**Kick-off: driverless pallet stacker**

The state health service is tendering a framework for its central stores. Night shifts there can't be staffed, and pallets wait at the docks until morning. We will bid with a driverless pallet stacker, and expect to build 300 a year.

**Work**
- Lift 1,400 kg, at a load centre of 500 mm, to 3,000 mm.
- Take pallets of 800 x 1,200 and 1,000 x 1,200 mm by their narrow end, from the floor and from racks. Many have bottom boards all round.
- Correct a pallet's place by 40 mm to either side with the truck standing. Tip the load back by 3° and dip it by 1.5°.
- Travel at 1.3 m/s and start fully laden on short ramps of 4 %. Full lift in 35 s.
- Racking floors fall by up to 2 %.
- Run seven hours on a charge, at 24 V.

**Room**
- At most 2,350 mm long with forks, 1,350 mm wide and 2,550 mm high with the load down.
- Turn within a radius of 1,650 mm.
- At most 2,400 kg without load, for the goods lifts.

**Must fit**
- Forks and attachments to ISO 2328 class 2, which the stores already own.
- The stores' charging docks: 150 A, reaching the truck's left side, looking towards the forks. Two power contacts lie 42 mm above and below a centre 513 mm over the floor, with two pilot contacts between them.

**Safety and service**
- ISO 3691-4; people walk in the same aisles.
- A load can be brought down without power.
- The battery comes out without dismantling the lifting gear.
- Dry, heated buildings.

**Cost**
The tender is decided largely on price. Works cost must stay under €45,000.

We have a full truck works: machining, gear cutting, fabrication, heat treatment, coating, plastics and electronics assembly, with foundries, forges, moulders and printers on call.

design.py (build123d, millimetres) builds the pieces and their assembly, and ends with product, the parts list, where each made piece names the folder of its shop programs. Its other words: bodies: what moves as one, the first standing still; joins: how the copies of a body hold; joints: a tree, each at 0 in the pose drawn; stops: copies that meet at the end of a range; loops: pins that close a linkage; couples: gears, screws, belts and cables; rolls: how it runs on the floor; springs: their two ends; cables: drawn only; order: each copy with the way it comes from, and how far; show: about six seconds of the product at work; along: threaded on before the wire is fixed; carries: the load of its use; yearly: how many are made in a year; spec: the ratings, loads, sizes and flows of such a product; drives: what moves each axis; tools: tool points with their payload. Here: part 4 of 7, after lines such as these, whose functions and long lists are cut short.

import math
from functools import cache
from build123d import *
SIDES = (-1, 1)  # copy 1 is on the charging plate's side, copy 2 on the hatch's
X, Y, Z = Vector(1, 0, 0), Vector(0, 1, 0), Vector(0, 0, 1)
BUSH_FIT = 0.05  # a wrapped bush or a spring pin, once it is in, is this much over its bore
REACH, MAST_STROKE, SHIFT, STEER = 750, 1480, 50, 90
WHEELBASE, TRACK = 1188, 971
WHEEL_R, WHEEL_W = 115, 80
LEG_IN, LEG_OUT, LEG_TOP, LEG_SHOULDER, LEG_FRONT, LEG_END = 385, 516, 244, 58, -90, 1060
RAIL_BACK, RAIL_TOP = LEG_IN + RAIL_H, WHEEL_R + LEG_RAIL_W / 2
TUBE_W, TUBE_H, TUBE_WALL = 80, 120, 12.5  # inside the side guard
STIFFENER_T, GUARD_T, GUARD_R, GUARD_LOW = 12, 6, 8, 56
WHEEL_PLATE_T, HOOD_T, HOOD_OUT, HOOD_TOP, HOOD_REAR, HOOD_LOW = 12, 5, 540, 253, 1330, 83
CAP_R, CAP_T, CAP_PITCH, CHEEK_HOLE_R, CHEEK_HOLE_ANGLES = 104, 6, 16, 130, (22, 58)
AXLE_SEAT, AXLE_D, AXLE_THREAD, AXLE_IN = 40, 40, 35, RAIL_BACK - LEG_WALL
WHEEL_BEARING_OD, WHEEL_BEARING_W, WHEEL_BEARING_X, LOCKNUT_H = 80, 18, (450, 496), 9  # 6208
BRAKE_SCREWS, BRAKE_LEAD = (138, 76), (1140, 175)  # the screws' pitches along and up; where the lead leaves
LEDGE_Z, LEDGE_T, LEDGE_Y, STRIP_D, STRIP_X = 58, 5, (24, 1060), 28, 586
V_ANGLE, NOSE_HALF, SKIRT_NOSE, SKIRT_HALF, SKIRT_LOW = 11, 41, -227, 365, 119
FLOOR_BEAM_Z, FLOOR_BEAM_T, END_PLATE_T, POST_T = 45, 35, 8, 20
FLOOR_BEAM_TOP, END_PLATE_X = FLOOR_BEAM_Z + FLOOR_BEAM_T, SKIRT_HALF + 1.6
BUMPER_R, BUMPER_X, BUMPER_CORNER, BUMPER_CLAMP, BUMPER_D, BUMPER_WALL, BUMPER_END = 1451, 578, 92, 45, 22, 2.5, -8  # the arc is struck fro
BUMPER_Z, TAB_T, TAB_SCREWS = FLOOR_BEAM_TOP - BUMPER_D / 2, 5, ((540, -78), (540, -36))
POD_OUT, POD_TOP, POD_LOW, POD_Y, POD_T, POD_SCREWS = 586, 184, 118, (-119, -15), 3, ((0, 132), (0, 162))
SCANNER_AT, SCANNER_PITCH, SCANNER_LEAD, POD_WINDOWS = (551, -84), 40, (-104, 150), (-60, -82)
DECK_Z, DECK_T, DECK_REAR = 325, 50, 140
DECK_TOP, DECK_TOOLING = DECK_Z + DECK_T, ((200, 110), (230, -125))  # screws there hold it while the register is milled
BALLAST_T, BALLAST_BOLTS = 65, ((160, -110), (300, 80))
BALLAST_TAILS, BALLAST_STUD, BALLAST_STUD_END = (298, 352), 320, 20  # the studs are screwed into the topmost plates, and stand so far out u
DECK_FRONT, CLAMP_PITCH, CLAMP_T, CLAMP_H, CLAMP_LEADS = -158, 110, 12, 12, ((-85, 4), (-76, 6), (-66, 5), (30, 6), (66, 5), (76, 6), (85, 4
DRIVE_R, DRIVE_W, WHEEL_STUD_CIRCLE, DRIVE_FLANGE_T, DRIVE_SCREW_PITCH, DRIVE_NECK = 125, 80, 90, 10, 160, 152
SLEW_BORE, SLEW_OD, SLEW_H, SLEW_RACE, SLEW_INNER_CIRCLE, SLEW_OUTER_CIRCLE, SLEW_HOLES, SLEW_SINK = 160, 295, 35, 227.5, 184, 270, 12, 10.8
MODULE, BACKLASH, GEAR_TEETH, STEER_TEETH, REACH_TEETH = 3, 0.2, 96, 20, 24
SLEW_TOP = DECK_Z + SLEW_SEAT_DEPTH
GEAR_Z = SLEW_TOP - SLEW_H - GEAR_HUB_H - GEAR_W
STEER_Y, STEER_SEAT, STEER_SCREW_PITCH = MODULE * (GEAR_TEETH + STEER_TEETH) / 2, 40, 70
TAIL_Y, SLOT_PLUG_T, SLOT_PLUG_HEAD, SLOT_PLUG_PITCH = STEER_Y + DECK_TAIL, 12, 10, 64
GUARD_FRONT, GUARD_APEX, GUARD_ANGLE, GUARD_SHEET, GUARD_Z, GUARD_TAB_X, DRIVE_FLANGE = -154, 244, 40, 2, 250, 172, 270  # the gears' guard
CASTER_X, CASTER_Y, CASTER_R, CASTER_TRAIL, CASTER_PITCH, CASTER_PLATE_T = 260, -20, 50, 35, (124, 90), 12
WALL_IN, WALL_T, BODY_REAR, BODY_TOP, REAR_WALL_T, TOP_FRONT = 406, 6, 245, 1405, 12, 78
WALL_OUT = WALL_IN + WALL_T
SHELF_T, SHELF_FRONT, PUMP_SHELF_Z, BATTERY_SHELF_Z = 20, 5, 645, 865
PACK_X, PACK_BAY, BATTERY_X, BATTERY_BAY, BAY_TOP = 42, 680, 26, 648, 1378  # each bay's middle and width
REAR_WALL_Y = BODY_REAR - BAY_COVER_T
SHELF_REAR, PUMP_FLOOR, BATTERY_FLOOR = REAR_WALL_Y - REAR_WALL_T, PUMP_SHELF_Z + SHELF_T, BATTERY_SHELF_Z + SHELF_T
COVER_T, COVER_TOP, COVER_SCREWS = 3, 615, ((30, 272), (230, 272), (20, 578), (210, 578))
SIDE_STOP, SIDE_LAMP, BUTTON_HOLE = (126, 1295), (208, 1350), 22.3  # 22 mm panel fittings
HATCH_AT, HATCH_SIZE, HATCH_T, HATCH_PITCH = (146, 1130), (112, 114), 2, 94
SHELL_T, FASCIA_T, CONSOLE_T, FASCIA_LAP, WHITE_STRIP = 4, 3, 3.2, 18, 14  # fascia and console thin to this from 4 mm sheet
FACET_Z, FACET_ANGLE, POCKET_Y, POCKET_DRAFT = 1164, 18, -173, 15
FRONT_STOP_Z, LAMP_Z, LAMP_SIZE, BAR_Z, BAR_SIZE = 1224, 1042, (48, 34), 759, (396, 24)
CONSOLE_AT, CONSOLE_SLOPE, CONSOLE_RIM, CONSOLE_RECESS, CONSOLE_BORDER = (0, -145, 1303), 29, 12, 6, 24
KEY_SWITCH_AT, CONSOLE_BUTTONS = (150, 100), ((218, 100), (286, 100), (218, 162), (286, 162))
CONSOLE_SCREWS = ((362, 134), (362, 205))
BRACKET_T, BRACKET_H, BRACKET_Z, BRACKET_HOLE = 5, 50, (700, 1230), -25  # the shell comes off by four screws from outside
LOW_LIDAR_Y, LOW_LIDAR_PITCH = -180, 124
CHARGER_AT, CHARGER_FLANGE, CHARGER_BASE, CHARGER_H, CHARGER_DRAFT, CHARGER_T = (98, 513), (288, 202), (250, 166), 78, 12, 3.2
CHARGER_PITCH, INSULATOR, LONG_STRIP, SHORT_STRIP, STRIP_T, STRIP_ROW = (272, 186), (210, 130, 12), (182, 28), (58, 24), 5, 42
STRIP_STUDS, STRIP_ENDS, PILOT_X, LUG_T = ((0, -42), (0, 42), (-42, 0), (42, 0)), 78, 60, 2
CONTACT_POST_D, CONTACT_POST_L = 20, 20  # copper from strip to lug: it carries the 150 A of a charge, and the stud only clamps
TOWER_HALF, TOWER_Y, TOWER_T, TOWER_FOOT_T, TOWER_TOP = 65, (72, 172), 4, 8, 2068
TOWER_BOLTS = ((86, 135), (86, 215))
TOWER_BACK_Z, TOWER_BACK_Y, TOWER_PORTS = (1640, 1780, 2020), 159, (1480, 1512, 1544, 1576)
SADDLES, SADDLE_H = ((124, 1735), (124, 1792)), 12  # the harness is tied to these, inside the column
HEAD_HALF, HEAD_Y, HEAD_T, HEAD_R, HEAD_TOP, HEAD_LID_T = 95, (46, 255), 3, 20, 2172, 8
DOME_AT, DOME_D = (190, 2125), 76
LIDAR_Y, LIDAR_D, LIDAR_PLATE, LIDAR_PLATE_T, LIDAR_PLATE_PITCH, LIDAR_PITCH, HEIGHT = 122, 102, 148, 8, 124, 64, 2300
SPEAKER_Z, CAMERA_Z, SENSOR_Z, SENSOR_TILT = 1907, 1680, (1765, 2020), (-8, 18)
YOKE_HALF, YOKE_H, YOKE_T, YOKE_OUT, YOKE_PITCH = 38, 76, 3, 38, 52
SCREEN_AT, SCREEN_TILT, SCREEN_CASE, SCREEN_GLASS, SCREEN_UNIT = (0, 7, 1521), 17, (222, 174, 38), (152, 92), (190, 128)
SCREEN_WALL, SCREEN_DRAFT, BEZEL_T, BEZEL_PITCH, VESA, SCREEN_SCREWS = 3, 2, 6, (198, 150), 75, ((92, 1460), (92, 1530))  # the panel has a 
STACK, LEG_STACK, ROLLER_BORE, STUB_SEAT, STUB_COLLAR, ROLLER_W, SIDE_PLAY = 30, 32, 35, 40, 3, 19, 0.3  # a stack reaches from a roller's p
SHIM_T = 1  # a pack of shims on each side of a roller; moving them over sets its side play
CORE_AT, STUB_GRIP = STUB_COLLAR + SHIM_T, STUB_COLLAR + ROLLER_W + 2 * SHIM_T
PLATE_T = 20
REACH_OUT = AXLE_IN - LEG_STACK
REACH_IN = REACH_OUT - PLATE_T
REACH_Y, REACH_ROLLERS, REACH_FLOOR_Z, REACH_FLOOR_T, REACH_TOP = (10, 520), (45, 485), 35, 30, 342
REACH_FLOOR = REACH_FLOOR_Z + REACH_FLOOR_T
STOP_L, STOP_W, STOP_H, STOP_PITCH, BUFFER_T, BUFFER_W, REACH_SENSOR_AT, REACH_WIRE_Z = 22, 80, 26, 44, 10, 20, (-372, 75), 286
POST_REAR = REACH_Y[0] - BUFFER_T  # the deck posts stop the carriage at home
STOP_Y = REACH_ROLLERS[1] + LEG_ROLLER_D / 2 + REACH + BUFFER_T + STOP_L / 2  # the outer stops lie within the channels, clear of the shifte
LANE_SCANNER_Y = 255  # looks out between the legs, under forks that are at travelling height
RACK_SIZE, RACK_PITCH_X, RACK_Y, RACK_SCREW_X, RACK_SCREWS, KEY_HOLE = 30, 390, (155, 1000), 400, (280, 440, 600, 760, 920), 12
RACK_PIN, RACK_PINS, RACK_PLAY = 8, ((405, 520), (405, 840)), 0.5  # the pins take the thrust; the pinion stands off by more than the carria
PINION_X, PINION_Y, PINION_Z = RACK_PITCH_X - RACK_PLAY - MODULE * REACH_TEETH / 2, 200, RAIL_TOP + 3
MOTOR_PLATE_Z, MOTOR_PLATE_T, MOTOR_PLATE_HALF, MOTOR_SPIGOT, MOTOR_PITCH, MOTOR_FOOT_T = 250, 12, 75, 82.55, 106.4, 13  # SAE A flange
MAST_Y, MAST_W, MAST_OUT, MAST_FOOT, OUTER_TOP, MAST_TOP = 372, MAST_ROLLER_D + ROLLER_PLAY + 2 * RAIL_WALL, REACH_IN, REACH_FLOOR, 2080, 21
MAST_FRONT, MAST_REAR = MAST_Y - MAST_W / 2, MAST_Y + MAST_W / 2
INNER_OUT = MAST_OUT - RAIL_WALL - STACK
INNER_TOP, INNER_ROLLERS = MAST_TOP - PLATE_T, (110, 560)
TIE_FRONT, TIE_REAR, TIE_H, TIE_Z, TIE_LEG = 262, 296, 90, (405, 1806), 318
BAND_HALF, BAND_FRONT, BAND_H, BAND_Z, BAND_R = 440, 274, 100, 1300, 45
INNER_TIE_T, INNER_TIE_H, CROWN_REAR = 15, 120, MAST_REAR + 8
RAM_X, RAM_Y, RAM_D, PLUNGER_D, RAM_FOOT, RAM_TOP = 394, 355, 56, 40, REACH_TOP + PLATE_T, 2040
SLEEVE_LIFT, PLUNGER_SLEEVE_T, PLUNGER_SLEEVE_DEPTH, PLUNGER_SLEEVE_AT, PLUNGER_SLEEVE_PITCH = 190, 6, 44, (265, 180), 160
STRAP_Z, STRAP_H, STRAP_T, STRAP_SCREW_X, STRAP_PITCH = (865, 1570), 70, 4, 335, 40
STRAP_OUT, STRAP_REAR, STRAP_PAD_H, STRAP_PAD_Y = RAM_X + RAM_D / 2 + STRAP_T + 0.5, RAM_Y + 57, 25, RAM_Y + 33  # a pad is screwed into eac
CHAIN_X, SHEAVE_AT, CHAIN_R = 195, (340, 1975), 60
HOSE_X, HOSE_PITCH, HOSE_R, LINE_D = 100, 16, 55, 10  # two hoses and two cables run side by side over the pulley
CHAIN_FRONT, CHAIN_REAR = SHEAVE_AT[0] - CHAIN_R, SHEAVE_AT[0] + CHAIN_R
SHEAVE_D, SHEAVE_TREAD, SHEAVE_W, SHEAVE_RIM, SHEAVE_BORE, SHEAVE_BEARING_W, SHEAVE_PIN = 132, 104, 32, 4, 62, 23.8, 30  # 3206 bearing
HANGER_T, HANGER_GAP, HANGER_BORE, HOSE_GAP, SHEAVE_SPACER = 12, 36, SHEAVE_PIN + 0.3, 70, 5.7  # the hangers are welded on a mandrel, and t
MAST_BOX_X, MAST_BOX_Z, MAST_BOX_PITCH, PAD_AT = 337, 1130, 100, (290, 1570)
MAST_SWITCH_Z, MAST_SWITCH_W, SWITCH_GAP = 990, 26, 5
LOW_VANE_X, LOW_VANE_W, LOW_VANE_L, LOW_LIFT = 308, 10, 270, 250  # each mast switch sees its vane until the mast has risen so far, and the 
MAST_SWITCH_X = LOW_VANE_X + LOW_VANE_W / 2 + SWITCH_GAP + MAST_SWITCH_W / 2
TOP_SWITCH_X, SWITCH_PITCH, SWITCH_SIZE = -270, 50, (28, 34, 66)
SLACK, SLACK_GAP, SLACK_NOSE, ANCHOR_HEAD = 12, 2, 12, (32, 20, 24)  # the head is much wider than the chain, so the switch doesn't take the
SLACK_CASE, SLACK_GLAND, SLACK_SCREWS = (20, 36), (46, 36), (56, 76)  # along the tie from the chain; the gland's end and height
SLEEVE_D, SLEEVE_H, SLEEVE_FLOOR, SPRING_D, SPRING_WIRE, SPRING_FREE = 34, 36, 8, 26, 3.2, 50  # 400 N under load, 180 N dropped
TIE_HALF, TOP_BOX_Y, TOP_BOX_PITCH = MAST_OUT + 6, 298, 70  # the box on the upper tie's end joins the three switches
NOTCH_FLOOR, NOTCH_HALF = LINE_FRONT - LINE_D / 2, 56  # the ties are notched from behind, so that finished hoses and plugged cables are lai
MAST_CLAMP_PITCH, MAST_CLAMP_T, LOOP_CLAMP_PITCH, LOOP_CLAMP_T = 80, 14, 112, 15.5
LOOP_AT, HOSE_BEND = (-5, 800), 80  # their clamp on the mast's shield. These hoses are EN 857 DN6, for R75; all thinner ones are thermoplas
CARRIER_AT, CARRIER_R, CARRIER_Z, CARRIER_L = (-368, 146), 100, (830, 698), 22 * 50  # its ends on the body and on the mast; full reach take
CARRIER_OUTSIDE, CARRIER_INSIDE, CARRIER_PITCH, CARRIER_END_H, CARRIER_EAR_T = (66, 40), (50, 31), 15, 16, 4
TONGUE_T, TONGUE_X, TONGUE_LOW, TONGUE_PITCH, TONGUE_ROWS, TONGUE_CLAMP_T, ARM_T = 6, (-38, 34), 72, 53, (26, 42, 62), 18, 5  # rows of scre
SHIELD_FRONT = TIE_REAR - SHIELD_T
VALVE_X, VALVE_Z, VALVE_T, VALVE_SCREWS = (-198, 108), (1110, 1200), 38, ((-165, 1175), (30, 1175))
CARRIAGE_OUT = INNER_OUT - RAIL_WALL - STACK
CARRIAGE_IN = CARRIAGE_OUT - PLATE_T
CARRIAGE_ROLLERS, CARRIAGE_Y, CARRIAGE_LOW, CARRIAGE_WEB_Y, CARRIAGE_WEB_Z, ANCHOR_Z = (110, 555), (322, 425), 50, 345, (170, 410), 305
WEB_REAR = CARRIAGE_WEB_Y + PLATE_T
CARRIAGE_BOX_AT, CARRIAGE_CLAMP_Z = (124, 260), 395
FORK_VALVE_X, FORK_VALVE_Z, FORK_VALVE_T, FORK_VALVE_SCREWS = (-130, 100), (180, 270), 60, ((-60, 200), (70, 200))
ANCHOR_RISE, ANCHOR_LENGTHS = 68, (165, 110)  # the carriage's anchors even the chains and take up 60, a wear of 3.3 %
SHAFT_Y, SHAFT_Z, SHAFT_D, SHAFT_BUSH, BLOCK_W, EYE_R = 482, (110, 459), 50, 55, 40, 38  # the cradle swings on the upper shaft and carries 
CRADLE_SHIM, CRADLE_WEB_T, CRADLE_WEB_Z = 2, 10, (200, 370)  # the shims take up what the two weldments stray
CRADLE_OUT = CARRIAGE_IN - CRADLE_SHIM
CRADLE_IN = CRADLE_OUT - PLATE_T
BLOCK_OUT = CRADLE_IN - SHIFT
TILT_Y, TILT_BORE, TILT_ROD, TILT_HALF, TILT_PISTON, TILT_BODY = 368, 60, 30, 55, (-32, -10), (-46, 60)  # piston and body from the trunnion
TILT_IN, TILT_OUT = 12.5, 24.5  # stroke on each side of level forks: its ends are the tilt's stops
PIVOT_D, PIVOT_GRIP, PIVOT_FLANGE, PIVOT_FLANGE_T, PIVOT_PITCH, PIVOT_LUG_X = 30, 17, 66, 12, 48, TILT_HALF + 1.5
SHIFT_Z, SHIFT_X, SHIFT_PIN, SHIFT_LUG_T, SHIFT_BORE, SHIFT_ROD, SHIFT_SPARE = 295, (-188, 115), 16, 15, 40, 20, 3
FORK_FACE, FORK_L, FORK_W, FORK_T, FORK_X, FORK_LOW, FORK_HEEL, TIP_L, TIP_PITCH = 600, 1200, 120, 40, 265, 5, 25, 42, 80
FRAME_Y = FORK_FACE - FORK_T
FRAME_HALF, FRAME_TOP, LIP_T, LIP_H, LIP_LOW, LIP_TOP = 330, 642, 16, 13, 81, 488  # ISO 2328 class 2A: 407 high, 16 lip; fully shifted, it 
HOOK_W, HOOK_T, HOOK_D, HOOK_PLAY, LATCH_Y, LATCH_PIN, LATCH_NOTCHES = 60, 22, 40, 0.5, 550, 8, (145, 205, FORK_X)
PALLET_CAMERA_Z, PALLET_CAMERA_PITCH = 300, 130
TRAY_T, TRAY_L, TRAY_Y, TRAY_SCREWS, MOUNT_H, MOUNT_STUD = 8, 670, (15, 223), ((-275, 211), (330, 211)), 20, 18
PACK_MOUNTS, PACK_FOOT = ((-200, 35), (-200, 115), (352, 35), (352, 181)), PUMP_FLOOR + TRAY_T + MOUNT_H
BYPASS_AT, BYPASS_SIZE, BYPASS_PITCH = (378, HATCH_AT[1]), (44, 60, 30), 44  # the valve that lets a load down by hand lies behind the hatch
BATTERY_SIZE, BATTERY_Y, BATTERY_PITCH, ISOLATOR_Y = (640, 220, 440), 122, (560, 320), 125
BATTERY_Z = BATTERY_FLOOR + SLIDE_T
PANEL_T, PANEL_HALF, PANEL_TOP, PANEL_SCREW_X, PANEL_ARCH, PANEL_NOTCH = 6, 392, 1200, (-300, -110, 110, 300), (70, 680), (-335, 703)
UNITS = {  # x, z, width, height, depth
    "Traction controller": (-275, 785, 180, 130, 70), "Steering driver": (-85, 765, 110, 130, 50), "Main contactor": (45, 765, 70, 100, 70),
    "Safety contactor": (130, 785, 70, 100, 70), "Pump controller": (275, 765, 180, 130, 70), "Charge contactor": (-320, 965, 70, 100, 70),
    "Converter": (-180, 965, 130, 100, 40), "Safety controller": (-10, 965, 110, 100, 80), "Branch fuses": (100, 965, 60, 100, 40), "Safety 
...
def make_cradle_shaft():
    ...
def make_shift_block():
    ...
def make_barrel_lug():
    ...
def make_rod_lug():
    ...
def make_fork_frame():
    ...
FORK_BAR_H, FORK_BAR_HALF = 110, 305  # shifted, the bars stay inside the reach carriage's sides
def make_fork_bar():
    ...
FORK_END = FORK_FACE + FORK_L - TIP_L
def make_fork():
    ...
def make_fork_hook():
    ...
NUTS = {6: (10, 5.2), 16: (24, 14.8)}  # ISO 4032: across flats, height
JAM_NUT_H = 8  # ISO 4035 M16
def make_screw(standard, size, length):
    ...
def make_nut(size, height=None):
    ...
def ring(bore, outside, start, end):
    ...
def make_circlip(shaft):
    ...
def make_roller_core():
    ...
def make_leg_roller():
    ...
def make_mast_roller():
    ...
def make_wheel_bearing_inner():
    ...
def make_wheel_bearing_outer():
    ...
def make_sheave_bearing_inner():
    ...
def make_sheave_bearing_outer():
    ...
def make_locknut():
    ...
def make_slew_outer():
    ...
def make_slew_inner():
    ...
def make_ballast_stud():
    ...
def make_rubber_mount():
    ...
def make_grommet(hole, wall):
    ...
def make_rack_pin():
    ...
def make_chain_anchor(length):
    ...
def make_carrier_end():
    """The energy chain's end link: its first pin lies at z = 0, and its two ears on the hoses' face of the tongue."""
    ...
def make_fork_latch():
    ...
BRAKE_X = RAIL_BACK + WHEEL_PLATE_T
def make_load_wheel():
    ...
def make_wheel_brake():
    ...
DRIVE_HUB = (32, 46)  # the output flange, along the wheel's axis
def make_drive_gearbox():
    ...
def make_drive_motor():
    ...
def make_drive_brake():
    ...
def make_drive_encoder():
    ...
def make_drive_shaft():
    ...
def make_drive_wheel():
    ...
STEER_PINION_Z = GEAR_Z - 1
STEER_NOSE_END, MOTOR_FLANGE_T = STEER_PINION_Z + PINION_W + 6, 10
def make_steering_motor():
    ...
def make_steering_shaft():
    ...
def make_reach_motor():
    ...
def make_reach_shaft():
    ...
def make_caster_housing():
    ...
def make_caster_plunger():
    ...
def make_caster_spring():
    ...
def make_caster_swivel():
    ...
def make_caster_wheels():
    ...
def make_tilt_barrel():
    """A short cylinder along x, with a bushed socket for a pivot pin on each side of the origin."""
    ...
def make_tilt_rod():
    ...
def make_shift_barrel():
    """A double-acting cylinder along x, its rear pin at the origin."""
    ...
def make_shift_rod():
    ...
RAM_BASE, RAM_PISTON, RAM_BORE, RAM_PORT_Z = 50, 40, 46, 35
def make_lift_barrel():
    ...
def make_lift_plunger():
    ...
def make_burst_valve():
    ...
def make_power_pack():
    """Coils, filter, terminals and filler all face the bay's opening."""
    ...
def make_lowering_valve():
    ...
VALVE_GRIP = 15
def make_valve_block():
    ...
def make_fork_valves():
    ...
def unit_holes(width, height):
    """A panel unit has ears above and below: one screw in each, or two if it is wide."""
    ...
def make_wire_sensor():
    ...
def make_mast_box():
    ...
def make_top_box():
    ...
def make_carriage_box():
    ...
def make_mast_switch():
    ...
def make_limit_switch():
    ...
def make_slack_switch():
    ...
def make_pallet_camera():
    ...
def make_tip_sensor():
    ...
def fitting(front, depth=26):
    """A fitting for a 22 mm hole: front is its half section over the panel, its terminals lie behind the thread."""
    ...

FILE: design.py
def make_tower_camera():
    return fitting([(13, 0), (13, 3, 1), (8, 3), (7, 1), (0, 1)], 40)


def make_service_port():
    return fitting([(13, 0), (13, 3, 1), (0, 3)])


def fascia_light(size):
    with BuildPart() as light:
        with BuildSketch(Plane.XY.offset(FASCIA_T)):
            SlotOverall(*size, rotation=90)
        extrude(amount=4)
        fillet(light.faces().sort_by(Axis.Z)[-1].edges(), 2.5)
        for y, diameter in (*((peg, 5) for peg in light_pegs(size)), (0, 7.5)):
            rod(diameter, (0, y, FASCIA_T), (0, y, -4))
    return light.part


def make_status_lamp():
    return fascia_light(LAMP_SIZE)


def make_light_bar():
    return fascia_light(BAR_SIZE)


# ---------------------------------------------------------------- Places

def placed(piece, places):
    return [place * piece for place in places]


def outward(x, y, z, x_dir=None):
    """A place on each side, its z axis pointing out of the truck."""
    return [at((s * x, y, z), s * X, x_dir) for s in SIDES]


def flipped(z, thickness=0):
    """The left and the right place of a level plate that is drawn for the right."""
    return [Pos(0, 0, z + thickness) * Rot(0, 180, 0), Pos(0, 0, z)]


def spots_on(places, spots, height=0, down=False):
    """Places for screws at spots of each piece, so high over its base; down: their heads hang under it."""
    return [place * Pos(*spot, height) * Rot(180 * down, 0, 0) for place in places for spot in spots]


def by_side(lists):
    """All the left places, then all the right."""
    return [pair[k] for k in (0, 1) for pair in lists]


HERE = [Pos()]
BEARING_PLACES = by_side([outward(x, WHEELBASE, WHEEL_R) for x in WHEEL_BEARING_X])
CAP_PLACES = outward(HOOD_OUT - CAP_T, WHEELBASE, WHEEL_R)
BRAKE_PLACES = outward(BRAKE_X, WHEELBASE, WHEEL_R)
END_PLATE_PLACES = [at((s * END_PLATE_X, front_y(END_PLATE_X, SKIRT_NOSE), 0), (sin(V_ANGLE), -s * cos(V_ANGLE), 0), (s * cos(V_ANGLE), sin(V_ANGLE), 0)) * Pos(0, 0, -END_PLATE_T * (s > 0)) for s in SIDES]
END_STOPS = [at((s * AXLE_IN, STOP_Y, WHEEL_R), -s * X) for s in SIDES]
BUFFER_PLACES = [at((s * x, y, WHEEL_R), way, Z) for x, y, way in ((SKIRT_HALF + POST_T / 2, POST_REAR, Y), (AXLE_IN - STOP_H / 2, STOP_Y - STOP_L / 2, -Y)) for s in SIDES]
STAY_PLACES = [at((s * BUMPER_R * sin(V_ANGLE), WHEELBASE - BUMPER_R * cos(V_ANGLE), 0), (-cos(V_ANGLE), -s * sin(V_ANGLE), 0), (s * sin(V_ANGLE), -cos(V_ANGLE), 0)) for s in SIDES]
SLEW, DRIVE_AXLE = Pos(0, 0, SLEW_TOP) * Rot(180, 0, 0), at((0, 0, DRIVE_R), X)
PINION_PLACES = [Pos(0, STEER_Y, STEER_PINION_Z) * Rot(0, 0, 180 / STEER_TEETH), Pos(PINION_X, PINION_Y, PINION_Z)]
CASTER_PLACES = [Pos(s * CASTER_X, CASTER_Y, 0) for s in SIDES]
REACH_MOTOR = Pos(PINION_X, PINION_Y, MOTOR_PLATE_Z + MOTOR_PLATE_T)
LEG_STUBS = by_side([outward(REACH_OUT, y, WHEEL_R) for y in REACH_ROLLERS])
MAST_STUBS = by_side([outward(INNER_OUT, MAST_Y, z) for z in INNER_ROLLERS]) + by_side([outward(CARRIAGE_OUT, MAST_Y, z) for z in CARRIAGE_ROLLERS])
STUBS = LEG_STUBS + MAST_STUBS
SHIM_PLACES = [place * Pos(0, 0, height) for height in (STUB_COLLAR, CORE_AT + ROLLER_W) for place in STUBS]
PIVOT_PLACES = [at((s * (PIVOT_LUG_X + PLATE_T), TILT_Y, SHAFT_Z[0]), -s * X) for s in SIDES]
TILT_BARREL = at((0, TILT_Y, SHAFT_Z[0]), Z, Y)
SHAFT_ENDS = [place for z, span in zip(SHAFT_Z, (CRADLE_OUT, CARRIAGE_OUT)) for place in outward(span + PIN_PLAY / 2, SHAFT_Y, z)]
TIE_PLACES = [flipped(TIE_Z[0], TIE_H)[0], Pos(0, 0, TIE_Z[1])]
MAST_CLAMPS = [Pos(x, y, z) * Rot(0, 0, 180) for x, y, z in ((-HOSE_X, NOTCH_FLOOR, TIE_Z[0] + TIE_H / 2), (HOSE_X, NOTCH_FLOOR, BAND_Z + BAND_H / 2), (HOSE_X, NOTCH_FLOOR, TIE_Z[1] + TIE_H / 2),
                                                             (HOSE_X, WEB_REAR, CARRIAGE_CLAMP_Z))]
LOOP_CLAMP = Pos(LOOP_AT[0], SHIELD_FRONT, LOOP_AT[1])
CARRIER_ENDS = [Pos(CARRIER_AT[0], CARRIER_AT[1] + s * CARRIER_R, z) * Rot(0, 0, 90 + 90 * s) for s, z in zip(SIDES, CARRIER_Z)]  # on the body and on the mast; their y axes point into the arch
HOSE_CLAMPS = [place * Pos(0, TONGUE_T / 2, -TONGUE_ROWS[1]) * Rot(0, 0, 180) for place in CARRIER_ENDS]
LEAD_CLAMPS = [place * Pos(0, -TONGUE_T / 2, -TONGUE_ROWS[2]) for place in CARRIER_ENDS]
LANE_SCANNER = Pos(0, LANE_SCANNER_Y, REACH_FLOOR) * Rot(180, 0, 0)
MAST_SWITCH_PLACES = [at((s * MAST_SWITCH_X, MAST_FRONT, MAST_SWITCH_Z), -Y, Z) for s in SIDES]
RAM_PLACES = [Pos(s * RAM_X, RAM_Y, RAM_FOOT) for s in SIDES]
MAST_BOX_PLACES = [at((s * MAST_BOX_X, MAST_FRONT, MAST_BOX_Z), -Y, Z) for s in SIDES]
WIRE_SENSOR_PLACES = [at((*REACH_SENSOR_AT, DECK_Z), -Z, Y), MAST_BOX_PLACES[0]]
TOP_SWITCH, *SLACK_PLACES = (Pos(x, CHAIN_FRONT, TIE_Z[1] + TIE_H) for x in (TOP_SWITCH_X, *both_ways(CHAIN_X)))
TOP_BOX = at((TIE_HALF, TOP_BOX_Y, TIE_Z[1] + TIE_H / 2), X, Z)
SLEEVE_PLACES = [Pos(s * CHAIN_X, CHAIN_FRONT, TIE_Z[1] - SLEEVE_H) for s in SIDES]
CARRIAGE_ANCHORS = [Pos(s * CHAIN_X, CHAIN_REAR, ANCHOR_Z + PLATE_T) for s in SIDES]
CARRIAGE_BOX = at((CARRIAGE_BOX_AT[0], WEB_REAR, CARRIAGE_BOX_AT[1]), Y, Z)
HANGER_X = [x + s * (gap + HANGER_T) / 2 for x, gap in ((-CHAIN_X, HANGER_GAP), (HOSE_X, HOSE_GAP), (CHAIN_X, HANGER_GAP)) for s in SIDES]
SHEAVE_PLACES = outward(CHAIN_X, *SHEAVE_AT)
SHEAVE_PIN_PLACES = [at((SHEAVE_SPAN / 2 - CHAIN_X + PIN_PLAY / 2, *SHEAVE_AT), -X), at((LONG_PIN_X[0] - PIN_PLAY / 2, *SHEAVE_AT), X)]
BLOCK_PLACES = [place * Pos(SHAFT_Y, z) * turn for z, turn in zip(SHAFT_Z, (Pos(), Pos(0, 0, BLOCK_W) * Rot(180, 0, 0))) for place in either_side(BLOCK_OUT - BLOCK_W, BLOCK_W)]
SHIFT_BARREL = at((SHIFT_X[0], SHAFT_Y, SHIFT_Z), -Y)
SHIFT_PIN_PLACES = [at((x, SHAFT_Y, SHIFT_Z + (SHIFT_FORK + PIN_PLAY) / 2), -Z) for x in SHIFT_X]
TIP_PLACES = [Pos(s * FORK_X, FORK_END, FORK_LOW + FORK_T / 2) for s in SIDES]
PALLET_CAMERA, LOW_LIDAR = at((0, FRAME_Y, PALLET_CAMERA_Z), Y), Pos(0, LOW_LIDAR_Y, LEG_TOP)
MOUNT_PLACES, BATTERY = spots_on(HERE, PACK_MOUNTS, PACK_FOOT, True), Pos(BATTERY_X, BATTERY_Y, BATTERY_Z)
BYPASS = crosswise(SHELF_REAR) * Pos(*BYPASS_AT)
PANEL = crosswise(SHELF_FRONT - PANEL_T)
UNIT_PLACES = {name: PANEL * Pos(*size[:2]) for name, size in UNITS.items()}
BOARD = PANEL * Pos(*BOARD_AT, STANDOFF_H)
LIDAR = Pos(0, LIDAR_Y, HEAD_TOP + LIDAR_PLATE_T)
SADDLE_PLACES = [at((TOWER_T - TOWER_HALF, *spot), X) for spot in SADDLES]
SENSOR_PLACES = [at((0, TOWER_Y[0] - YOKE_OUT, z), (0, -cos(tilt), -sin(tilt))) for z, tilt in zip(SENSOR_Z, SENSOR_TILT)]
SCANNER_PLACES = [Pos(s * SCANNER_AT[0], SCANNER_AT[1], POD_TOP - POD_T) for s in SIDES]
BRACKET_PLACES = [LEANING * place for z in BRACKET_Z for place in flipped(z)]
STRIP_Z, LUG_Z = CHARGER_H + INSULATOR[2], CHARGER_H - CHARGER_T - NUTS[6][1]
POST_Z = STRIP_Z - CONTACT_POST_L
STUD_NUT_PLACES = [place for studs, z in ((STRIP_STUDS[2:], LUG_Z), (STRIP_STUDS[2:], LUG_Z - LUG_T - NUTS[6][1]), (STRIP_STUDS[:2], POST_Z - LUG_T - NUTS[6][1])) for place in spots_on([CHARGER], studs, z)]
LEGEND_T = 1
STOP_PLACES = [*outward(WALL_OUT + LEGEND_T, *SIDE_STOP), LEANING * at((0, POCKET_Y, FRONT_STOP_Z), -Y)]
FITTINGS = {  # the panel's thickness and the places
    "Stop button": ((WALL_T + LEGEND_T, WALL_T + LEGEND_T, FASCIA_T), STOP_PLACES),
    "Console button": ((CONSOLE_T,) * len(CONSOLE_BUTTONS), spots_on([CONSOLE], CONSOLE_BUTTONS, -CONSOLE_RECESS)),
    "Key switch": ((CONSOLE_T,), spots_on([CONSOLE], [KEY_SWITCH_AT], -CONSOLE_RECESS)),
    "Side lamp": ((WALL_T,), outward(WALL_OUT, *SIDE_LAMP)[:1]),
    "Dome lamp": ((HEAD_T, HEAD_T), outward(HEAD_HALF, *DOME_AT)),
    "Speaker": ((TOWER_T,), [at((0, TOWER_Y[0], SPEAKER_Z), -Y)]),
    "Tower camera": ((TOWER_T,), [at((0, TOWER_Y[0], CAMERA_Z), -Y)]),
    "Service port": ((TOWER_T,) * len(TOWER_PORTS), [at((-TOWER_HALF, TOWER_BACK_Y - 24, z), -X) for z in TOWER_PORTS])}

NUT_PLACES = [place * Pos(0, 0, -panel) for panels, places in FITTINGS.values() for panel, place in zip(panels, places)]

GROMMETS = {  # hole, wall, places
    "Panel grommet": (WAY_HOLE, PANEL_T, spots_on([PANEL], [PANEL_WAY], -PANEL_T)),
    "Sensor grommet": (LEAD_HOLE, TOWER_T + YOKE_T, [at((0, TOWER_Y[0] + TOWER_T, z), -Y) for z in SENSOR_Z]),
    "Screen grommet": (BUTTON_HOLE, TOWER_T, [at((0, TOWER_Y[0] + TOWER_T, SCREEN_AT[2]), -Y)]),
    "Post grommet": (BUTTON_HOLE, POST_T, outward(SKIRT_HALF, *POST_WAY)),
    "Charger grommet": (CHARGER_HOLE, COVER_T, outward(WALL_OUT, *CHARGER_WAY)[:1])}

SCREWS = {  # standard, size, length, places; steel screws in metal go in with medium threadlocker
    "Wheel cap screw": ("ISO10642", 6, 16, spots_on(CAP_PLACES, ends(CAP_PITCH), CAP_T)),
    "Brake screw": ("ISO10642", 6, 40, spots_on(BRAKE_PLACES, corners(*BRAKE_SCREWS), AXLE_IN - BRAKE_X, True)),
    "Stop screw": ("ISO10642", 8, 40, spots_on(END_STOPS, [(0, s * STOP_PITCH / 2) for s in SIDES], STOP_H)),
    "Rack screw": ("ISO4762", 6, 40, spots_on(HERE, [(RACK_SCREW_X, y) for y in RACK_SCREWS], RAIL_TOP + RACK_SIZE)),
    "Slewing ring screw": ("ISO4762", 10, 45, spots_on([SLEW], circle_of(SLEW_OUTER_CIRCLE, SLEW_HOLES), SLEW_H - SLEW_SINK)),
    "Gear screw": ("ISO10642", 10, 45, spots_on(HERE, circle_of(SLEW_INNER_CIRCLE, SLEW_HOLES), GEAR_Z, True)),
    "Gearbox screw": ("ISO4762", 12, 30, spots_on(HERE, corners(DRIVE_SCREW_PITCH, DRIVE_SCREW_PITCH), GEAR_Z - DRIVE_FLANGE_T, True)),
    "Wheel screw": ("ISO4762", 12, 25, spots_on([DRIVE_AXLE], circle_of(WHEEL_STUD_CIRCLE, 5), DRIVE_HUB[0] - 12, True)),
    "Steering motor screw": ("ISO4762", 8, 25, spots_on(HERE, corners(STEER_SCREW_PITCH, STEER_SCREW_PITCH, (0, STEER_Y)), DECK_TOP + MOTOR_FLANGE_T)),
    "Slot plug screw": ("ISO4762", 5, 20, spots_on([crosswise(TAIL_Y + SLOT_PLUG_HEAD)], ends(SLOT_PLUG_PITCH, (0, DECK_Z + SLOT_PLUG_T / 2)), 0, True)),
    "Pinion screw": ("ISO4762", 8, 20, spots_on(PINION_PLACES, [(0, 0)], -3, True)),
    "Guard screw": ("ISO4762", 6, 12, spots_on(HERE, mirrored([(GUARD_TAB_X, 0)]), DECK_Z - TAB_T, True)),
    "Clamp screw": ("ISO4762", 5, 20, spots_on([crosswise(DECK_FRONT)], mirrored([(CLAMP_PITCH / 2, DECK_Z + DECK_T / 2)]), CLAMP_T)),
    "Caster screw": ("ISO4762", 12, 30, spots_on(CASTER_PLACES, corners(*CASTER_PITCH), DECK_Z - CASTER_PLATE_T, True)),
    "Reach motor screw": ("ISO4762", 12, 25, spots_on([REACH_MOTOR * Rot(0, 0, 90)], ends(MOTOR_PITCH), MOTOR_FOOT_T)),
    "Valve block screw": ("ISO4762", 6, 20, spots_on([crosswise(SHIELD_FRONT)], VALVE_SCREWS, VALVE_GRIP)),
    "Fork valve screw": ("ISO4762", 6, 30, spots_on([crosswise(WEB_REAR)], FORK_VALVE_SCREWS, -VALVE_GRIP, True)),
    "Mast clamp screw": ("ISO10642", 4, 20, spots_on([place * Rot(90, 0, 0) for place in MAST_CLAMPS], ends(MAST_CLAMP_PITCH), MAST_CLAMP_T)),
    "Loop clamp screw": ("ISO10642", 4, 20, spots_on([LOOP_CLAMP * Rot(90, 0, 0)], ends(LOOP_CLAMP_PITCH), LOOP_CLAMP_T)),
    "Carrier screw": ("ISO4762", 5, 10, spots_on([place * Pos(0, 0, -TONGUE_ROWS[0]) * Rot(-90, 0, 0) for place in CARRIER_ENDS], ends(TONGUE_PITCH), TONGUE_T / 2 + CARRIER_EAR_T)),
    "Hose clamp screw": ("ISO4762", 5, 25, spots_on([place * Rot(90, 0, 0) for place in HOSE_CLAMPS], ends(TONGUE_PITCH), TONGUE_CLAMP_T)),
    "Lead clamp screw": ("ISO4762", 5, 20, spots_on([place * Rot(-90, 0, 0) for place in LEAD_CLAMPS], ends(TONGUE_PITCH), TONGUE_T)),
    "Lane scanner screw": ("ISO4762", 4, 40, spots_on([LANE_SCANNER * Rot(0, 0, 90)], ends(SCANNER_PITCH), REACH_FLOOR_T)),
    "Pivot screw": ("ISO4762", 8, 25, spots_on(PIVOT_PLACES, ends(PIVOT_PITCH), -PIVOT_FLANGE_T, True)),
    "Ram foot screw": ("ISO4762", 12, 35, spots_on(RAM_PLACES, [(0, 0)], -PLATE_T, True)),
    "Ram head screw": ("ISO10642", 12, 40, spots_on(RAM_PLACES, [(0, 0)], MAST_TOP - RAM_FOOT)),
    "Strap screw": ("ISO4762", 6, 12, spots_on([crosswise(MAST_FRONT)], mirrored([(STRAP_SCREW_X, z + s * STRAP_PITCH / 2) for z in STRAP_Z for s in SIDES]), STRAP_T)),
    "Pad screw": ("ISO4762", 6, 16, by_side([outward(STRAP_OUT, STRAP_PAD_Y, z) for z in STRAP_Z])),
    "Mast sensor screw": ("ISO4762", 5, 12, spots_on(MAST_BOX_PLACES + MAST_SWITCH_PLACES, ends(MAST_BOX_PITCH), UNIT_BASE_T) + spots_on([TOP_SWITCH], ends(SWITCH_PITCH), UNIT_BASE_T)
                          + spots_on(SLACK_PLACES, [(x, 0) for x in SLACK_SCREWS], UNIT_BASE_T) + spots_on([TOP_BOX], ends(TOP_BOX_PITCH), UNIT_BASE_T)),
    "Chassis sensor screw": ("ISO4762", 5, 12, spots_on(WIRE_SENSOR_PLACES[:1], ends(MAST_BOX_PITCH), UNIT_BASE_T) + spots_on([LOW_LIDAR], ends(LOW_LIDAR_PITCH), UNIT_BASE_T)),
    "Carriage box screw": ("ISO4762", 5, 12, spots_on([CARRIAGE_BOX], ends(MAST_BOX_PITCH), UNIT_BASE_T)),
    "Pallet camera screw": ("ISO4762", 5, 12, spots_on([PALLET_CAMERA], ends(PALLET_CAMERA_PITCH), UNIT_BASE_T)),
    "Tip screw": ("ISO4762", 6, 30, spots_on([place * Rot(-90, 0, 0) for place in TIP_PLACES], ends(TIP_PITCH), 20)),
    "Pack screw": ("ISO10642", 8, 16, spots_on(HERE, PACK_MOUNTS, PUMP_FLOOR, True)),
    "Tray screw": ("ISO4762", 8, 20, spots_on(HERE, TRAY_SCREWS, PUMP_FLOOR + TRAY_T)),
    "Lowering valve screw": ("ISO4762", 5, 40, spots_on([crosswise(SHELF_REAR)], BYPASS_SCREWS, BYPASS_SIZE[2])),
    "Slide screw": ("ISO10642", 5, 12, spots_on(HERE, SLIDE_SPOTS, BATTERY_Z)),
    "Bay screw": ("ISO10642", 6, 16, spots_on([crosswise(BODY_REAR)], PACK_BAY_SCREWS + BATTERY_BAY_SCREWS, 0, True)),
    "Battery screw": ("ISO7380", 8, 20, spots_on([crosswise(BODY_REAR)], BATTERY_SCREWS, 0, True)),
    "Panel screw": ("ISO4762", 6, 16, spots_on([PANEL], [(x, z + SHELF_T / 2) for x in PANEL_SCREW_X for z in (PUMP_SHELF_Z, BATTERY_SHELF_Z)])),
    "Unit screw": ("ISO4762", 5, 10, [place for name, size in UNITS.items() for place in spots_on([UNIT_PLACES[name]], unit_holes(*size[2:4]), UNIT_BASE_T)]),
    "Board screw": ("ISO4762", 3, 6, spots_on([BOARD], corners(*BOARD_PITCH), BOARD_T)),
    "Tower screw": ("ISO4762", 8, 16, spots_on(HERE, mirrored(TOWER_BOLTS), BODY_TOP + TOWER_FOOT_T)),
    "Plunger sleeve screw": ("ISO7380", 4, 12, spots_on(HERE, mirrored(ends(PLUNGER_SLEEVE_PITCH, PLUNGER_SLEEVE_AT)), BODY_TOP + PLUNGER_SLEEVE_T)),
    "Tower back screw": ("ISO7380", 4, 8, by_side([outward(TOWER_HALF, TOWER_BACK_Y, z) for z in TOWER_BACK_Z])),
    "Saddle screw": ("ISO7380", 4, 10, spots_on(SADDLE_PLACES, [(0, 0)], -TOWER_T, True)),
    "Head back screw": ("ISO7380", 4, 10, [at((0, HEAD_Y[1] + HEAD_T, z), Y) for z in (TOWER_TOP + HEAD_LID_T / 2, HEAD_TOP - HEAD_LID_T / 2)]),
    "Lidar screw": ("ISO4762", 5, 16, spots_on([LIDAR], corners(LIDAR_PITCH, LIDAR_PITCH)[::3], -LIDAR_PLATE_T, True)),
    "Lidar plate screw": ("ISO10642", 5, 16, spots_on([LIDAR], corners(LIDAR_PLATE_PITCH, LIDAR_PLATE_PITCH))),
    "Yoke screw": ("ISO7380", 4, 8, spots_on([crosswise(TOWER_Y[0])], [(0, z + s * YOKE_PITCH / 2) for z in SENSOR_Z for s in SIDES], YOKE_T)),
    "Trunnion screw": ("ISO4762", 5, 10, by_side([outward(YOKE_HALF, TOWER_Y[0] - YOKE_OUT, z) for z in SENSOR_Z])),
    "Screen screw": ("ISO7380", 4, 12, spots_on([SCREEN], corners(VESA, VESA), -SCREEN_CASE[2] - SCREEN_WALL, True)),
    "Screen bracket screw": ("ISO7380", 4, 8, by_side([outward(TOWER_HALF + SCREEN_WALL + 0.1, *spot) for spot in SCREEN_SCREWS])),
    "Bezel screw": ("TAPPING", 4.2, 13, spots_on([SCREEN], corners(*BEZEL_PITCH), -BEZEL_T / 2)),
    "Cover screw": ("ISO7380", 6, 10, by_side([outward(WALL_OUT + COVER_T, *spot) for spot in COVER_SCREWS])),
    "Hatch screw": ("ISO7380", 4, 8, [at((WALL_OUT + HATCH_T, HATCH_AT[0], HATCH_AT[1] + s * HATCH_PITCH / 2), X) for s in SIDES]),
    "Charger screw": ("ISO7380", 4, 12, spots_on([CHARGER], corners(*CHARGER_PITCH), CHARGER_T)),
    "Strip screw": ("ISO10642", 5, 16, spots_on([CHARGER], mirrored([(STRIP_ENDS, row * STRIP_ROW) for row in (-1, 0, 1)]), STRIP_Z + STRIP_T)),
    "Strip stud": ("ISO10642", 6, 35, spots_on([CHARGER], STRIP_STUDS, STRIP_Z + STRIP_T)),
    "Pod screw": ("ISO4762", 5, 8, by_side([outward(LEG_OUT + POD_T, *spot) for spot in POD_SCREWS])),
    "Scanner screw": ("ISO7380", 4, 10, spots_on([place * Rot(0, 0, 90) for place in SCANNER_PLACES], ends(SCANNER_PITCH), POD_T)),
    "Bumper screw": ("ISO4762", 6, 16, spots_on(HERE, mirrored(TAB_SCREWS), FLOOR_BEAM_TOP + TAB_T)),
    "Console screw": ("ISO7380", 5, 10, spots_on([CONSOLE], mirrored(CONSOLE_SCREWS), -CONSOLE_RECESS)),
    "Shell screw": ("ISO10642", 5, 12, [place for z in BRACKET_Z for place in outward(WALL_OUT, *bracket_hole(z))])}


def screws(name):
    return placed(make_screw(*SCREWS[name][:3]), SCREWS[name][3])


def grommets(name):
    return placed(make_grommet(*GROMMETS[name][:2]), GROMMETS[name][2])


def raised(places, height):
    return [place * Pos(0, 0, height) for place in places]


if __name__ == "__main__":
    assembly = Compound(children=[
        # Chassis
        Pos(0, 0, FLOOR_BEAM_Z) * make_floor_beam(),  # Floor beam-1
        at((-RAIL_BACK, LEG_FRONT, WHEEL_R), Y, Z) * make_left_leg_rail(),  # Left leg rail-1
        at((RAIL_BACK, LEG_FRONT, WHEEL_R), Y, -Z) * make_right_leg_rail(),  # Right leg rail-1
        *placed(make_leg_tube(), [at((s * (RAIL_BACK + TUBE_W / 2), LEG_FRONT, WHEEL_R), Y) for s in SIDES]),  # Leg tube
        *placed(make_leg_stiffener(), either_side(RAIL_BACK - STIFFENER_T, STIFFENER_T)),  # Leg stiffener
        Pos() * make_left_guard(),  # Left guard-1
        Pos() * make_right_guard(),  # Right guard-1
        *placed(make_leg_end_plate(), END_PLATE_PLACES),  # Leg end plate
        *placed(make_wheel_plate(), either_side(RAIL_BACK, WHEEL_PLATE_T)),  # Wheel plate
        *placed(make_wheel_hood(), either_side(RAIL_BACK, HOOD_OUT - RAIL_BACK)),  # Wheel hood
        *placed(make_hood_cheek(), either_side(HOOD_OUT - CAP_T, CAP_T)),  # Hood cheek
        *placed(make_side_ledge(), [Pos(s * (LEG_OUT + STRIP_X) / 2, sum(LEDGE_Y) / 2, LEDGE_Z) for s in SIDES]),  # Side ledge
        *placed(make_bumper_stay(), STAY_PLACES),  # Bumper stay
        Pos(0, 0, SKIRT_LOW) * make_skirt_beam(),  # Skirt beam-1
        *placed(make_deck_post(), either_side(SKIRT_HALF, POST_T)),  # Deck post
        Pos(0, 0, DECK_Z) * make_deck(),  # Deck-1
        Pos(0, 0, LEG_TOP) * make_apron(),  # Apron-1
        lengthwise(-WALL_OUT) * make_left_wall(),  # Left wall-1
        lengthwise(WALL_IN) * make_right_wall(),  # Right wall-1
        crosswise(REAR_WALL_Y) * make_rear_wall(),  # Rear wall-1
        Pos(0, 0, PUMP_SHELF_Z) * make_pump_shelf(),  # Pump shelf-1
        Pos(0, 0, BATTERY_SHELF_Z) * make_battery_shelf(),  # Battery shelf-1
        Pos(0, 0, BODY_TOP - REAR_WALL_T) * make_top_plate(),  # Top plate-1
        *placed(make_console_ledge(), [CONSOLE * place for place in flipped(-CONSOLE_RECESS - CONSOLE_T - REAR_WALL_T, REAR_WALL_T)]),  # Console ledge
        *placed(make_ballast_plate(), by_side([flipped(DECK_TOP + k * BALLAST_T, BALLAST_T) for k in (0, 1)])),  # Ballast plate
        *placed(make_upper_ballast_plate(), flipped(DECK_TOP + 2 * BALLAST_T, BALLAST_T)),  # Upper ballast plate
        *placed(make_top_ballast_plate(), flipped(DECK_TOP + 3 * BALLAST_T, BALLAST_T)),  # Top ballast plate
        *placed(make_ballast_stud(), spots_on(HERE, mirrored(BALLAST_BOLTS), DECK_Z - BALLAST_STUD_END + BALLAST_STUD)),  # Ballast stud
        *placed(make_nut(16), spots_on(HERE, mirrored(BALLAST_BOLTS), DECK_Z, True)),  # Ballast nut
        # Load wheels
        *placed(make_wheel_axle(), outward(AXLE_IN, WHEELBASE, WHEEL_R)),  # Wheel axle
        *placed(make_load_wheel(), outward(TRACK / 2, WHEELBASE, WHEEL_R)),  # Load wheel
        *placed(make_wheel_brake(), BRAKE_PLACES),  # Wheel brake
        *screws("Brake screw"),  # Brake screw
        *placed(make_wheel_bearing_inner(), BEARING_PLACES),  # Wheel bearing inner
        *placed(make_wheel_bearing_outer(), BEARING_PLACES),  # Wheel bearing outer
        *placed(make_bearing_spacer(), raised(BEARING_PLACES[::2], WHEEL_BEARING_W)),  # Bearing spacer
        *placed(make_locknut(), raised(BEARING_PLACES[1::2], WHEEL_BEARING_W)),  # Locknut
        *placed(make_wheel_cap(), CAP_PLACES),  # Wheel cap
        *screws("Wheel cap screw"),  # Wheel cap screw
        # Drive, steering and casters
        SLEW * make_slew_outer(),  # Slewing ring outer-1
        SLEW * make_slew_inner(),  # Slewing ring inner-1
        *screws("Slewing ring screw"),  # Slewing ring screw
        Pos(0, 0, GEAR_Z) * make_steering_gear(),  # Steering gear-1
        *screws("Gear screw"),  # Gear screw
        Pos() * make_drive_gearbox(),  # Drive gearbox-1
        Pos() * make_drive_motor(),  # Drive motor-1
        Pos() * make_drive_brake(),  # Drive brake-1
        Pos() * make_drive_encoder(),  # Drive encoder-1
        DRIVE_AXLE * make_drive_shaft(),  # Drive shaft-1
        DRIVE_AXLE * make_drive_wheel(),  # Drive wheel-1
        *screws("Gearbox screw"),  # Gearbox screw
        *screws("Wheel screw"),  # Wheel screw
        Pos(0, STEER_Y, DECK_TOP) * make_steering_motor(),  # Steering motor-1
        PINION_PLACES[0] * make_steering_shaft(),  # Steering shaft-1
        PINION_PLACES[0] * make_steering_pinion(),  # Steering pinion-1
        *screws("Steering motor screw"),  # Steering motor screw
        Pos(0, 0, DECK_Z) * make_slot_plug(),  # Slot plug-1
        *screws("Slot plug screw"),  # Slot plug screw
        *placed(make_pinion_washer(), PINION_PLACES),  # Pinion washer
        *screws("Pinion screw"),  # Pinion screw
        Pos(0, 0, GUARD_Z - GUARD_SHEET) * make_guard_floor(),  # Guard floor-1
        Pos(0, 0, GUARD_Z) * make_guard_band(),  # Guard band-1
        *placed(make_guard_tab(), flipped(DECK_Z - TAB_T, TAB_T)),  # Guard tab
        *screws("Guard screw"),  # Guard screw
        *placed(make_caster_housing(), CASTER_PLACES),  # Caster housing
        *placed(make_caster_plunger(), CASTER_PLACES),  # Caster plunger
        *placed(make_caster_spring(), CASTER_PLACES),  # Caster spring
        *placed(make_caster_swivel(), CASTER_PLACES),  # Caster swivel
        *placed(make_caster_wheels(), [place * at((0, CASTER_TRAIL, CASTER_R), X) for place in CASTER_PLACES]),  # Caster wheels
        *screws("Caster screw"),  # Caster screw
        # Reach carriage
        Pos(0, 0, RAIL_TOP) * make_rack(),  # Rack-1
        *screws("Rack screw"),  # Rack screw
        *placed(make_rack_pin(), spots_on(HERE, RACK_PINS, RAIL_TOP + RACK_SIZE)),  # Rack pin
        *placed(make_reach_stop(), END_STOPS),  # Reach stop
        *placed(make_reach_buffer(), BUFFER_PLACES),  # Reach buffer
        *screws("Stop screw"),  # Stop screw
        Pos(0, 0, REACH_FLOOR_Z) * make_reach_floor(),  # Reach floor-1
        *placed(make_reach_side(), either_side(REACH_IN, PLATE_T)),  # Reach side
        *placed(make_motor_post(), [crosswise(PINION_Y + s * MOTOR_PLATE_HALF + MOTOR_PLATE_T * (s < 0)) for s in SIDES]),  # Motor post
        Pos(PINION_X, PINION_Y, MOTOR_PLATE_Z) * make_motor_plate(),  # Motor plate-1
        REACH_MOTOR * make_reach_motor(),  # Reach motor-1
        PINION_PLACES[1] * make_reach_shaft(),  # Reach shaft-1
        PINION_PLACES[1] * make_reach_pinion(),  # Reach pinion-1
        *screws("Reach motor screw"),  # Reach motor screw
        *screws("Lane scanner screw"),  # Lane scanner screw

        *placed(make_roller_stub(), STUBS),  # Roller stub
        *placed(ring(ROLLER_BORE, 45, 0, SHIM_T), SHIM_PLACES),  # Roller shim
        *placed(make_circlip(ROLLER_BORE), raised(STUBS, STUB_GRIP)),  # Roller circlip
        *placed(make_roller_core(), LEG_STUBS),  # Leg roller core
        *placed(make_leg_roller(), LEG_STUBS),  # Leg roller
        *placed(make_roller_core(), MAST_STUBS),  # Mast roller core
        *placed(make_mast_roller(), MAST_STUBS),  # Mast roller
        # Outer mast
        at((-MAST_OUT, MAST_Y, MAST_FOOT), Z, -Y) * make_left_outer_rail(),  # Left outer rail-1
        at((MAST_OUT, MAST_Y, MAST_FOOT), Z, Y) * make_right_outer_rail(),  # Right outer rail-1
        *placed(make_mast_tie(), TIE_PLACES),  # Mast tie
        Pos(0, 0, BAND_Z) * make_mast_band(),  # Mast band-1
        crosswise(TIE_REAR) * make_hose_shield(),  # Hose shield-1
        Pos() * make_valve_block(),  # Valve block-1
        *screws("Valve block screw"),  # Valve block screw
        LOOP_CLAMP * make_loop_clamp(),  # Loop clamp-1
        *screws("Loop clamp screw"),  # Loop clamp screw
        *placed(make_carrier_tongue(), [place * Rot(90, 0, 0) for place in CARRIER_ENDS]),  # Carrier tongue
        lengthwise(CARRIER_AT[0] - TONGUE_X[0] - ARM_T) * make_carrier_arm(),  # Carrier arm-1
        *placed(make_carrier_end(), CARRIER_ENDS),  # Carrier end
        *screws("Carrier screw"),  # Carrier screw
        *placed(make_hose_clamp(), HOSE_CLAMPS),  # Hose clamp
        *placed(make_lead_clamp(), LEAD_CLAMPS),  # Lead clamp
        *screws("Hose clamp screw"),  # Hose clamp screw
        *screws("Lead clamp screw"),  # Lead clamp screw
        *placed(make_mast_clamp(), MAST_CLAMPS),  # Mast clamp
        *screws("Mast clamp screw"),  # Mast clamp screw
        *placed(make_ram_bracket(), [place * Pos(0, 0, -PLATE_T) * Rot(0, 0, turn) for place, turn in zip(RAM_PLACES, (180, 0))]),  # Ram bracket
        *placed(make_lift_barrel(), RAM_PLACES),  # Lift barrel
        *placed(make_lift_plunger(), RAM_PLACES),  # Lift plunger
        *placed(make_burst_valve(), [place * at((0, -RAM_D / 2, RAM_PORT_Z), -Y) for place in RAM_PLACES]),  # Burst valve
        *screws("Ram foot screw"),  # Ram foot screw
        *screws("Ram head screw"),  # Ram head screw
        *placed(make_ram_strap(), by_side([flipped(z) for z in STRAP_Z])),  # Ram strap
        *screws("Strap screw"),  # Strap screw
        *placed(make_strap_pad(), by_side([flipped(z) for z in STRAP_Z])),  # Strap pad
        *screws("Pad screw"),  # Pad screw
        *placed(make_wire_sensor(), WIRE_SENSOR_PLACES),  # Wire sensor
        MAST_BOX_PLACES[1] * make_mast_box(),  # Mast box-1
        TOP_BOX * make_top_box(),  # Top box-1
        TOP_SWITCH * make_limit_switch(),  # Top switch-1
        *placed(make_slack_switch(), SLACK_PLACES),  # Slack switch
        *placed(make_mast_switch(), MAST_SWITCH_PLACES),  # Mast switch
        *screws("Mast sensor screw"),  # Mast sensor screw
        *placed(make_chain_anchor(ANCHOR_LENGTHS[0]), raised(SLACK_PLACES, SLACK)),  # Chain anchor
        *placed(make_anchor_sleeve(), SLEEVE_PLACES),  # Anchor sleeve
        *placed(make_anchor_spring(), raised(SLEEVE_PLACES, SLEEVE_FLOOR)),  # Anchor spring
        *placed(make_chain_anchor(ANCHOR_LENGTHS[1]), raised(CARRIAGE_ANCHORS, ANCHOR_RISE)),  # Carriage anchor
        *placed(make_nut(16), raised(SLEEVE_PLACES, -NUTS[16][1]) + raised(CARRIAGE_ANCHORS, -PLATE_T - NUTS[16][1])),  # Anchor nut
        *placed(make_nut(16, JAM_NUT_H), raised(SLEEVE_PLACES, -NUTS[16][1] - JAM_NUT_H) + CARRIAGE_ANCHORS),  # Jam nut
        # Inner mast
        *placed(make_inner_rail(), [at((s * INNER_OUT, MAST_Y, MAST_FOOT), Z, s * Y) for s in SIDES]),  # Inner rail
        crosswise(MAST_FRONT) * make_inner_tie(),  # Inner tie-1
        *placed(make_switch_vane(), spots_on([crosswise(MAST_FRONT)], [(TOP_SWITCH_X, TIE_Z[1] + TIE_H + 10 - MAST_STROKE), PAD_AT])),  # Switch vane
        *placed(make_low_vane(), [Pos(s * LOW_VANE_X, MAST_FRONT - INNER_TIE_T / 2, MAST_SWITCH_Z - LOW_LIFT) for s in SIDES]),  # Low vane
        Pos(0, 0, INNER_TOP) * make_crown_plate(),  # Crown plate-1
        Pos() * make_crown_band(),  # Crown band-1
        crosswise(CROWN_REAR + PLATE_T) * make_crown_rib(),  # Crown rib-1
        *placed(make_sheave_hanger(), [at((x, *SHEAVE_AT), X, -Y) for x in HANGER_X]),  # Sheave hanger
        *placed(make_sheave(), SHEAVE_PLACES),  # Sheave
        *placed(make_sheave_bearing_inner(), SHEAVE_PLACES),  # Sheave bearing inner
        *placed(make_sheave_bearing_outer(), SHEAVE_PLACES),  # Sheave bearing outer
        *placed(make_sheave_spacer(), raised(SHEAVE_PLACES, SHEAVE_BEARING_W / 2) + raised(SHEAVE_PLACES, -SHEAVE_BEARING_W / 2 - SHEAVE_SPACER)),  # Sheave spacer
        at((HOSE_X, *SHEAVE_AT), X) * make_hose_pulley(),  # Hose pulley-1
        SHEAVE_PIN_PLACES[0] * make_short_sheave_pin(),  # Short sheave pin-1
        SHEAVE_PIN_PLACES[1] * make_long_sheave_pin(),  # Long sheave pin-1
        *placed(make_circlip(SHEAVE_PIN), [place * Pos(0, 0, grip + PIN_PLAY) for place, grip in zip(SHEAVE_PIN_PLACES, (SHEAVE_SPAN, LONG_PIN_X[1] - LONG_PIN_X[0]))]),  # Sheave circlip
        # Fork carriage and tilt
        *placed(make_carriage_side(), either_side(CARRIAGE_IN, PLATE_T)),  # Carriage side
        crosswise(WEB_REAR) * make_carriage_web(),  # Carriage web-1
        *placed(make_anchor_shelf(), flipped(ANCHOR_Z, PLATE_T)),  # Anchor shelf
        CARRIAGE_BOX * make_carriage_box(),  # Carriage box-1
        *screws("Carriage box screw"),  # Carriage box screw
        Pos() * make_fork_valves(),  # Fork valves-1
        *screws("Fork valve screw"),  # Fork valve screw
        Pos(0, 0, CARRIAGE_LOW) * make_tilt_beam(),  # Tilt beam-1
        *placed(make_pivot_lug(), [at((s * (PIVOT_LUG_X + PLATE_T / 2), TILT_Y, SHAFT_Z[0]), X) for s in SIDES]),  # Pivot lug
        *placed(make_pivot_pin(), PIVOT_PLACES),  # Pivot pin
        *screws("Pivot screw"),  # Pivot screw
        TILT_BARREL * make_tilt_barrel(),  # Tilt barrel-1
        TILT_BARREL * Pos(TILT_IN, 0, 0) * make_tilt_rod(),  # Tilt rod-1
        at((-BLOCK_W / 2, SHAFT_Y, SHAFT_Z[0]), X) * ring(SHAFT_D, SHAFT_BUSH + BUSH_FIT, 0, BLOCK_W),  # Tilt bush-1
        *placed(make_cradle_arm(), either_side(CRADLE_IN, PLATE_T)),  # Cradle arm
        crosswise(SHAFT_Y - EYE_R + CRADLE_WEB_T) * make_cradle_web(),  # Cradle web-1
        *placed(ring(SHAFT_D, SHAFT_BUSH + BUSH_FIT, 0, PLATE_T), outward(CRADLE_IN, SHAFT_Y, SHAFT_Z[1])),  # Cradle bush
        *placed(ring(SHAFT_D, 62, 0.1, CRADLE_SHIM), outward(CRADLE_OUT, SHAFT_Y, SHAFT_Z[1])),  # Cradle shim
        at((0, SHAFT_Y, SHAFT_Z[0]), X) * make_cradle_shaft(),  # Cradle shaft-1
        at((0, SHAFT_Y, SHAFT_Z[1]), X) * make_shift_shaft(),  # Shift shaft-1
        *placed(make_circlip(SHAFT_D), SHAFT_ENDS),  # Shaft circlip
        # Side shift and forks
        at((SHIFT_X[0], SHAFT_Y, SHIFT_Z), Z, -Y) * make_barrel_lug(),  # Barrel lug-1
        at((SHIFT_X[1], SHAFT_Y, SHIFT_Z), Z, -X) * make_rod_lug(),  # Rod lug-1
        SHIFT_BARREL * make_shift_barrel(),  # Shift barrel-1
        SHIFT_BARREL * Pos(SHIFT + SHIFT_SPARE, 0, 0) * make_shift_rod(),  # Shift rod-1
        *placed(make_shift_pin(), SHIFT_PIN_PLACES),  # Shift pin
        *placed(make_circlip(SHIFT_PIN), raised(SHIFT_PIN_PLACES, SHIFT_FORK + PIN_PLAY)),  # Shift circlip
        crosswise(FRAME_Y) * make_fork_frame(),  # Fork frame-1
        *placed(make_fork_bar(), [crosswise(FRAME_Y - LIP_T) * Pos(0, z) for z in (LIP_LOW + LIP_H, LIP_TOP - LIP_H - FORK_BAR_H)]),  # Fork bar
        *placed(make_shift_block(), BLOCK_PLACES),  # Shift block
        *placed(ring(SHAFT_D, SHAFT_BUSH + BUSH_FIT, 0, BLOCK_W), BLOCK_PLACES),  # Shift bush
        *placed(make_fork(), [Pos(s * FORK_X, 0, 0) for s in SIDES]),  # Fork
        *placed(make_fork_hook(), [at((s * FORK_X, FRAME_Y, z), way) for s in SIDES for z, way in ((LIP_TOP, X), (LIP_LOW - HOOK_PLAY, -X))]),  # Fork hook
        *placed(make_fork_latch(), [Pos(s * FORK_X, LATCH_Y, LIP_TOP + HOOK_T) for s in SIDES]),  # Fork latch
        *placed(make_tip_sensor(), TIP_PLACES),  # Tip sensor
        *screws("Tip screw"),  # Tip screw
        PALLET_CAMERA * make_pallet_camera(),  # Pallet camera-1
        *screws("Pallet camera screw"),  # Pallet camera screw
        # Supply and controls
        Pos(0, 0, PUMP_FLOOR) * make_pack_tray(),  # Pack tray-1
        *placed(make_rubber_mount(), MOUNT_PLACES),  # Rubber mount
        Pos() * make_power_pack(),  # Power pack-1
        *screws("Pack screw"),  # Pack screw
        *screws("Tray screw"),  # Tray screw
        BYPASS * make_lowering_valve(),  # Lowering valve-1
        *screws("Lowering valve screw"),  # Lowering valve screw
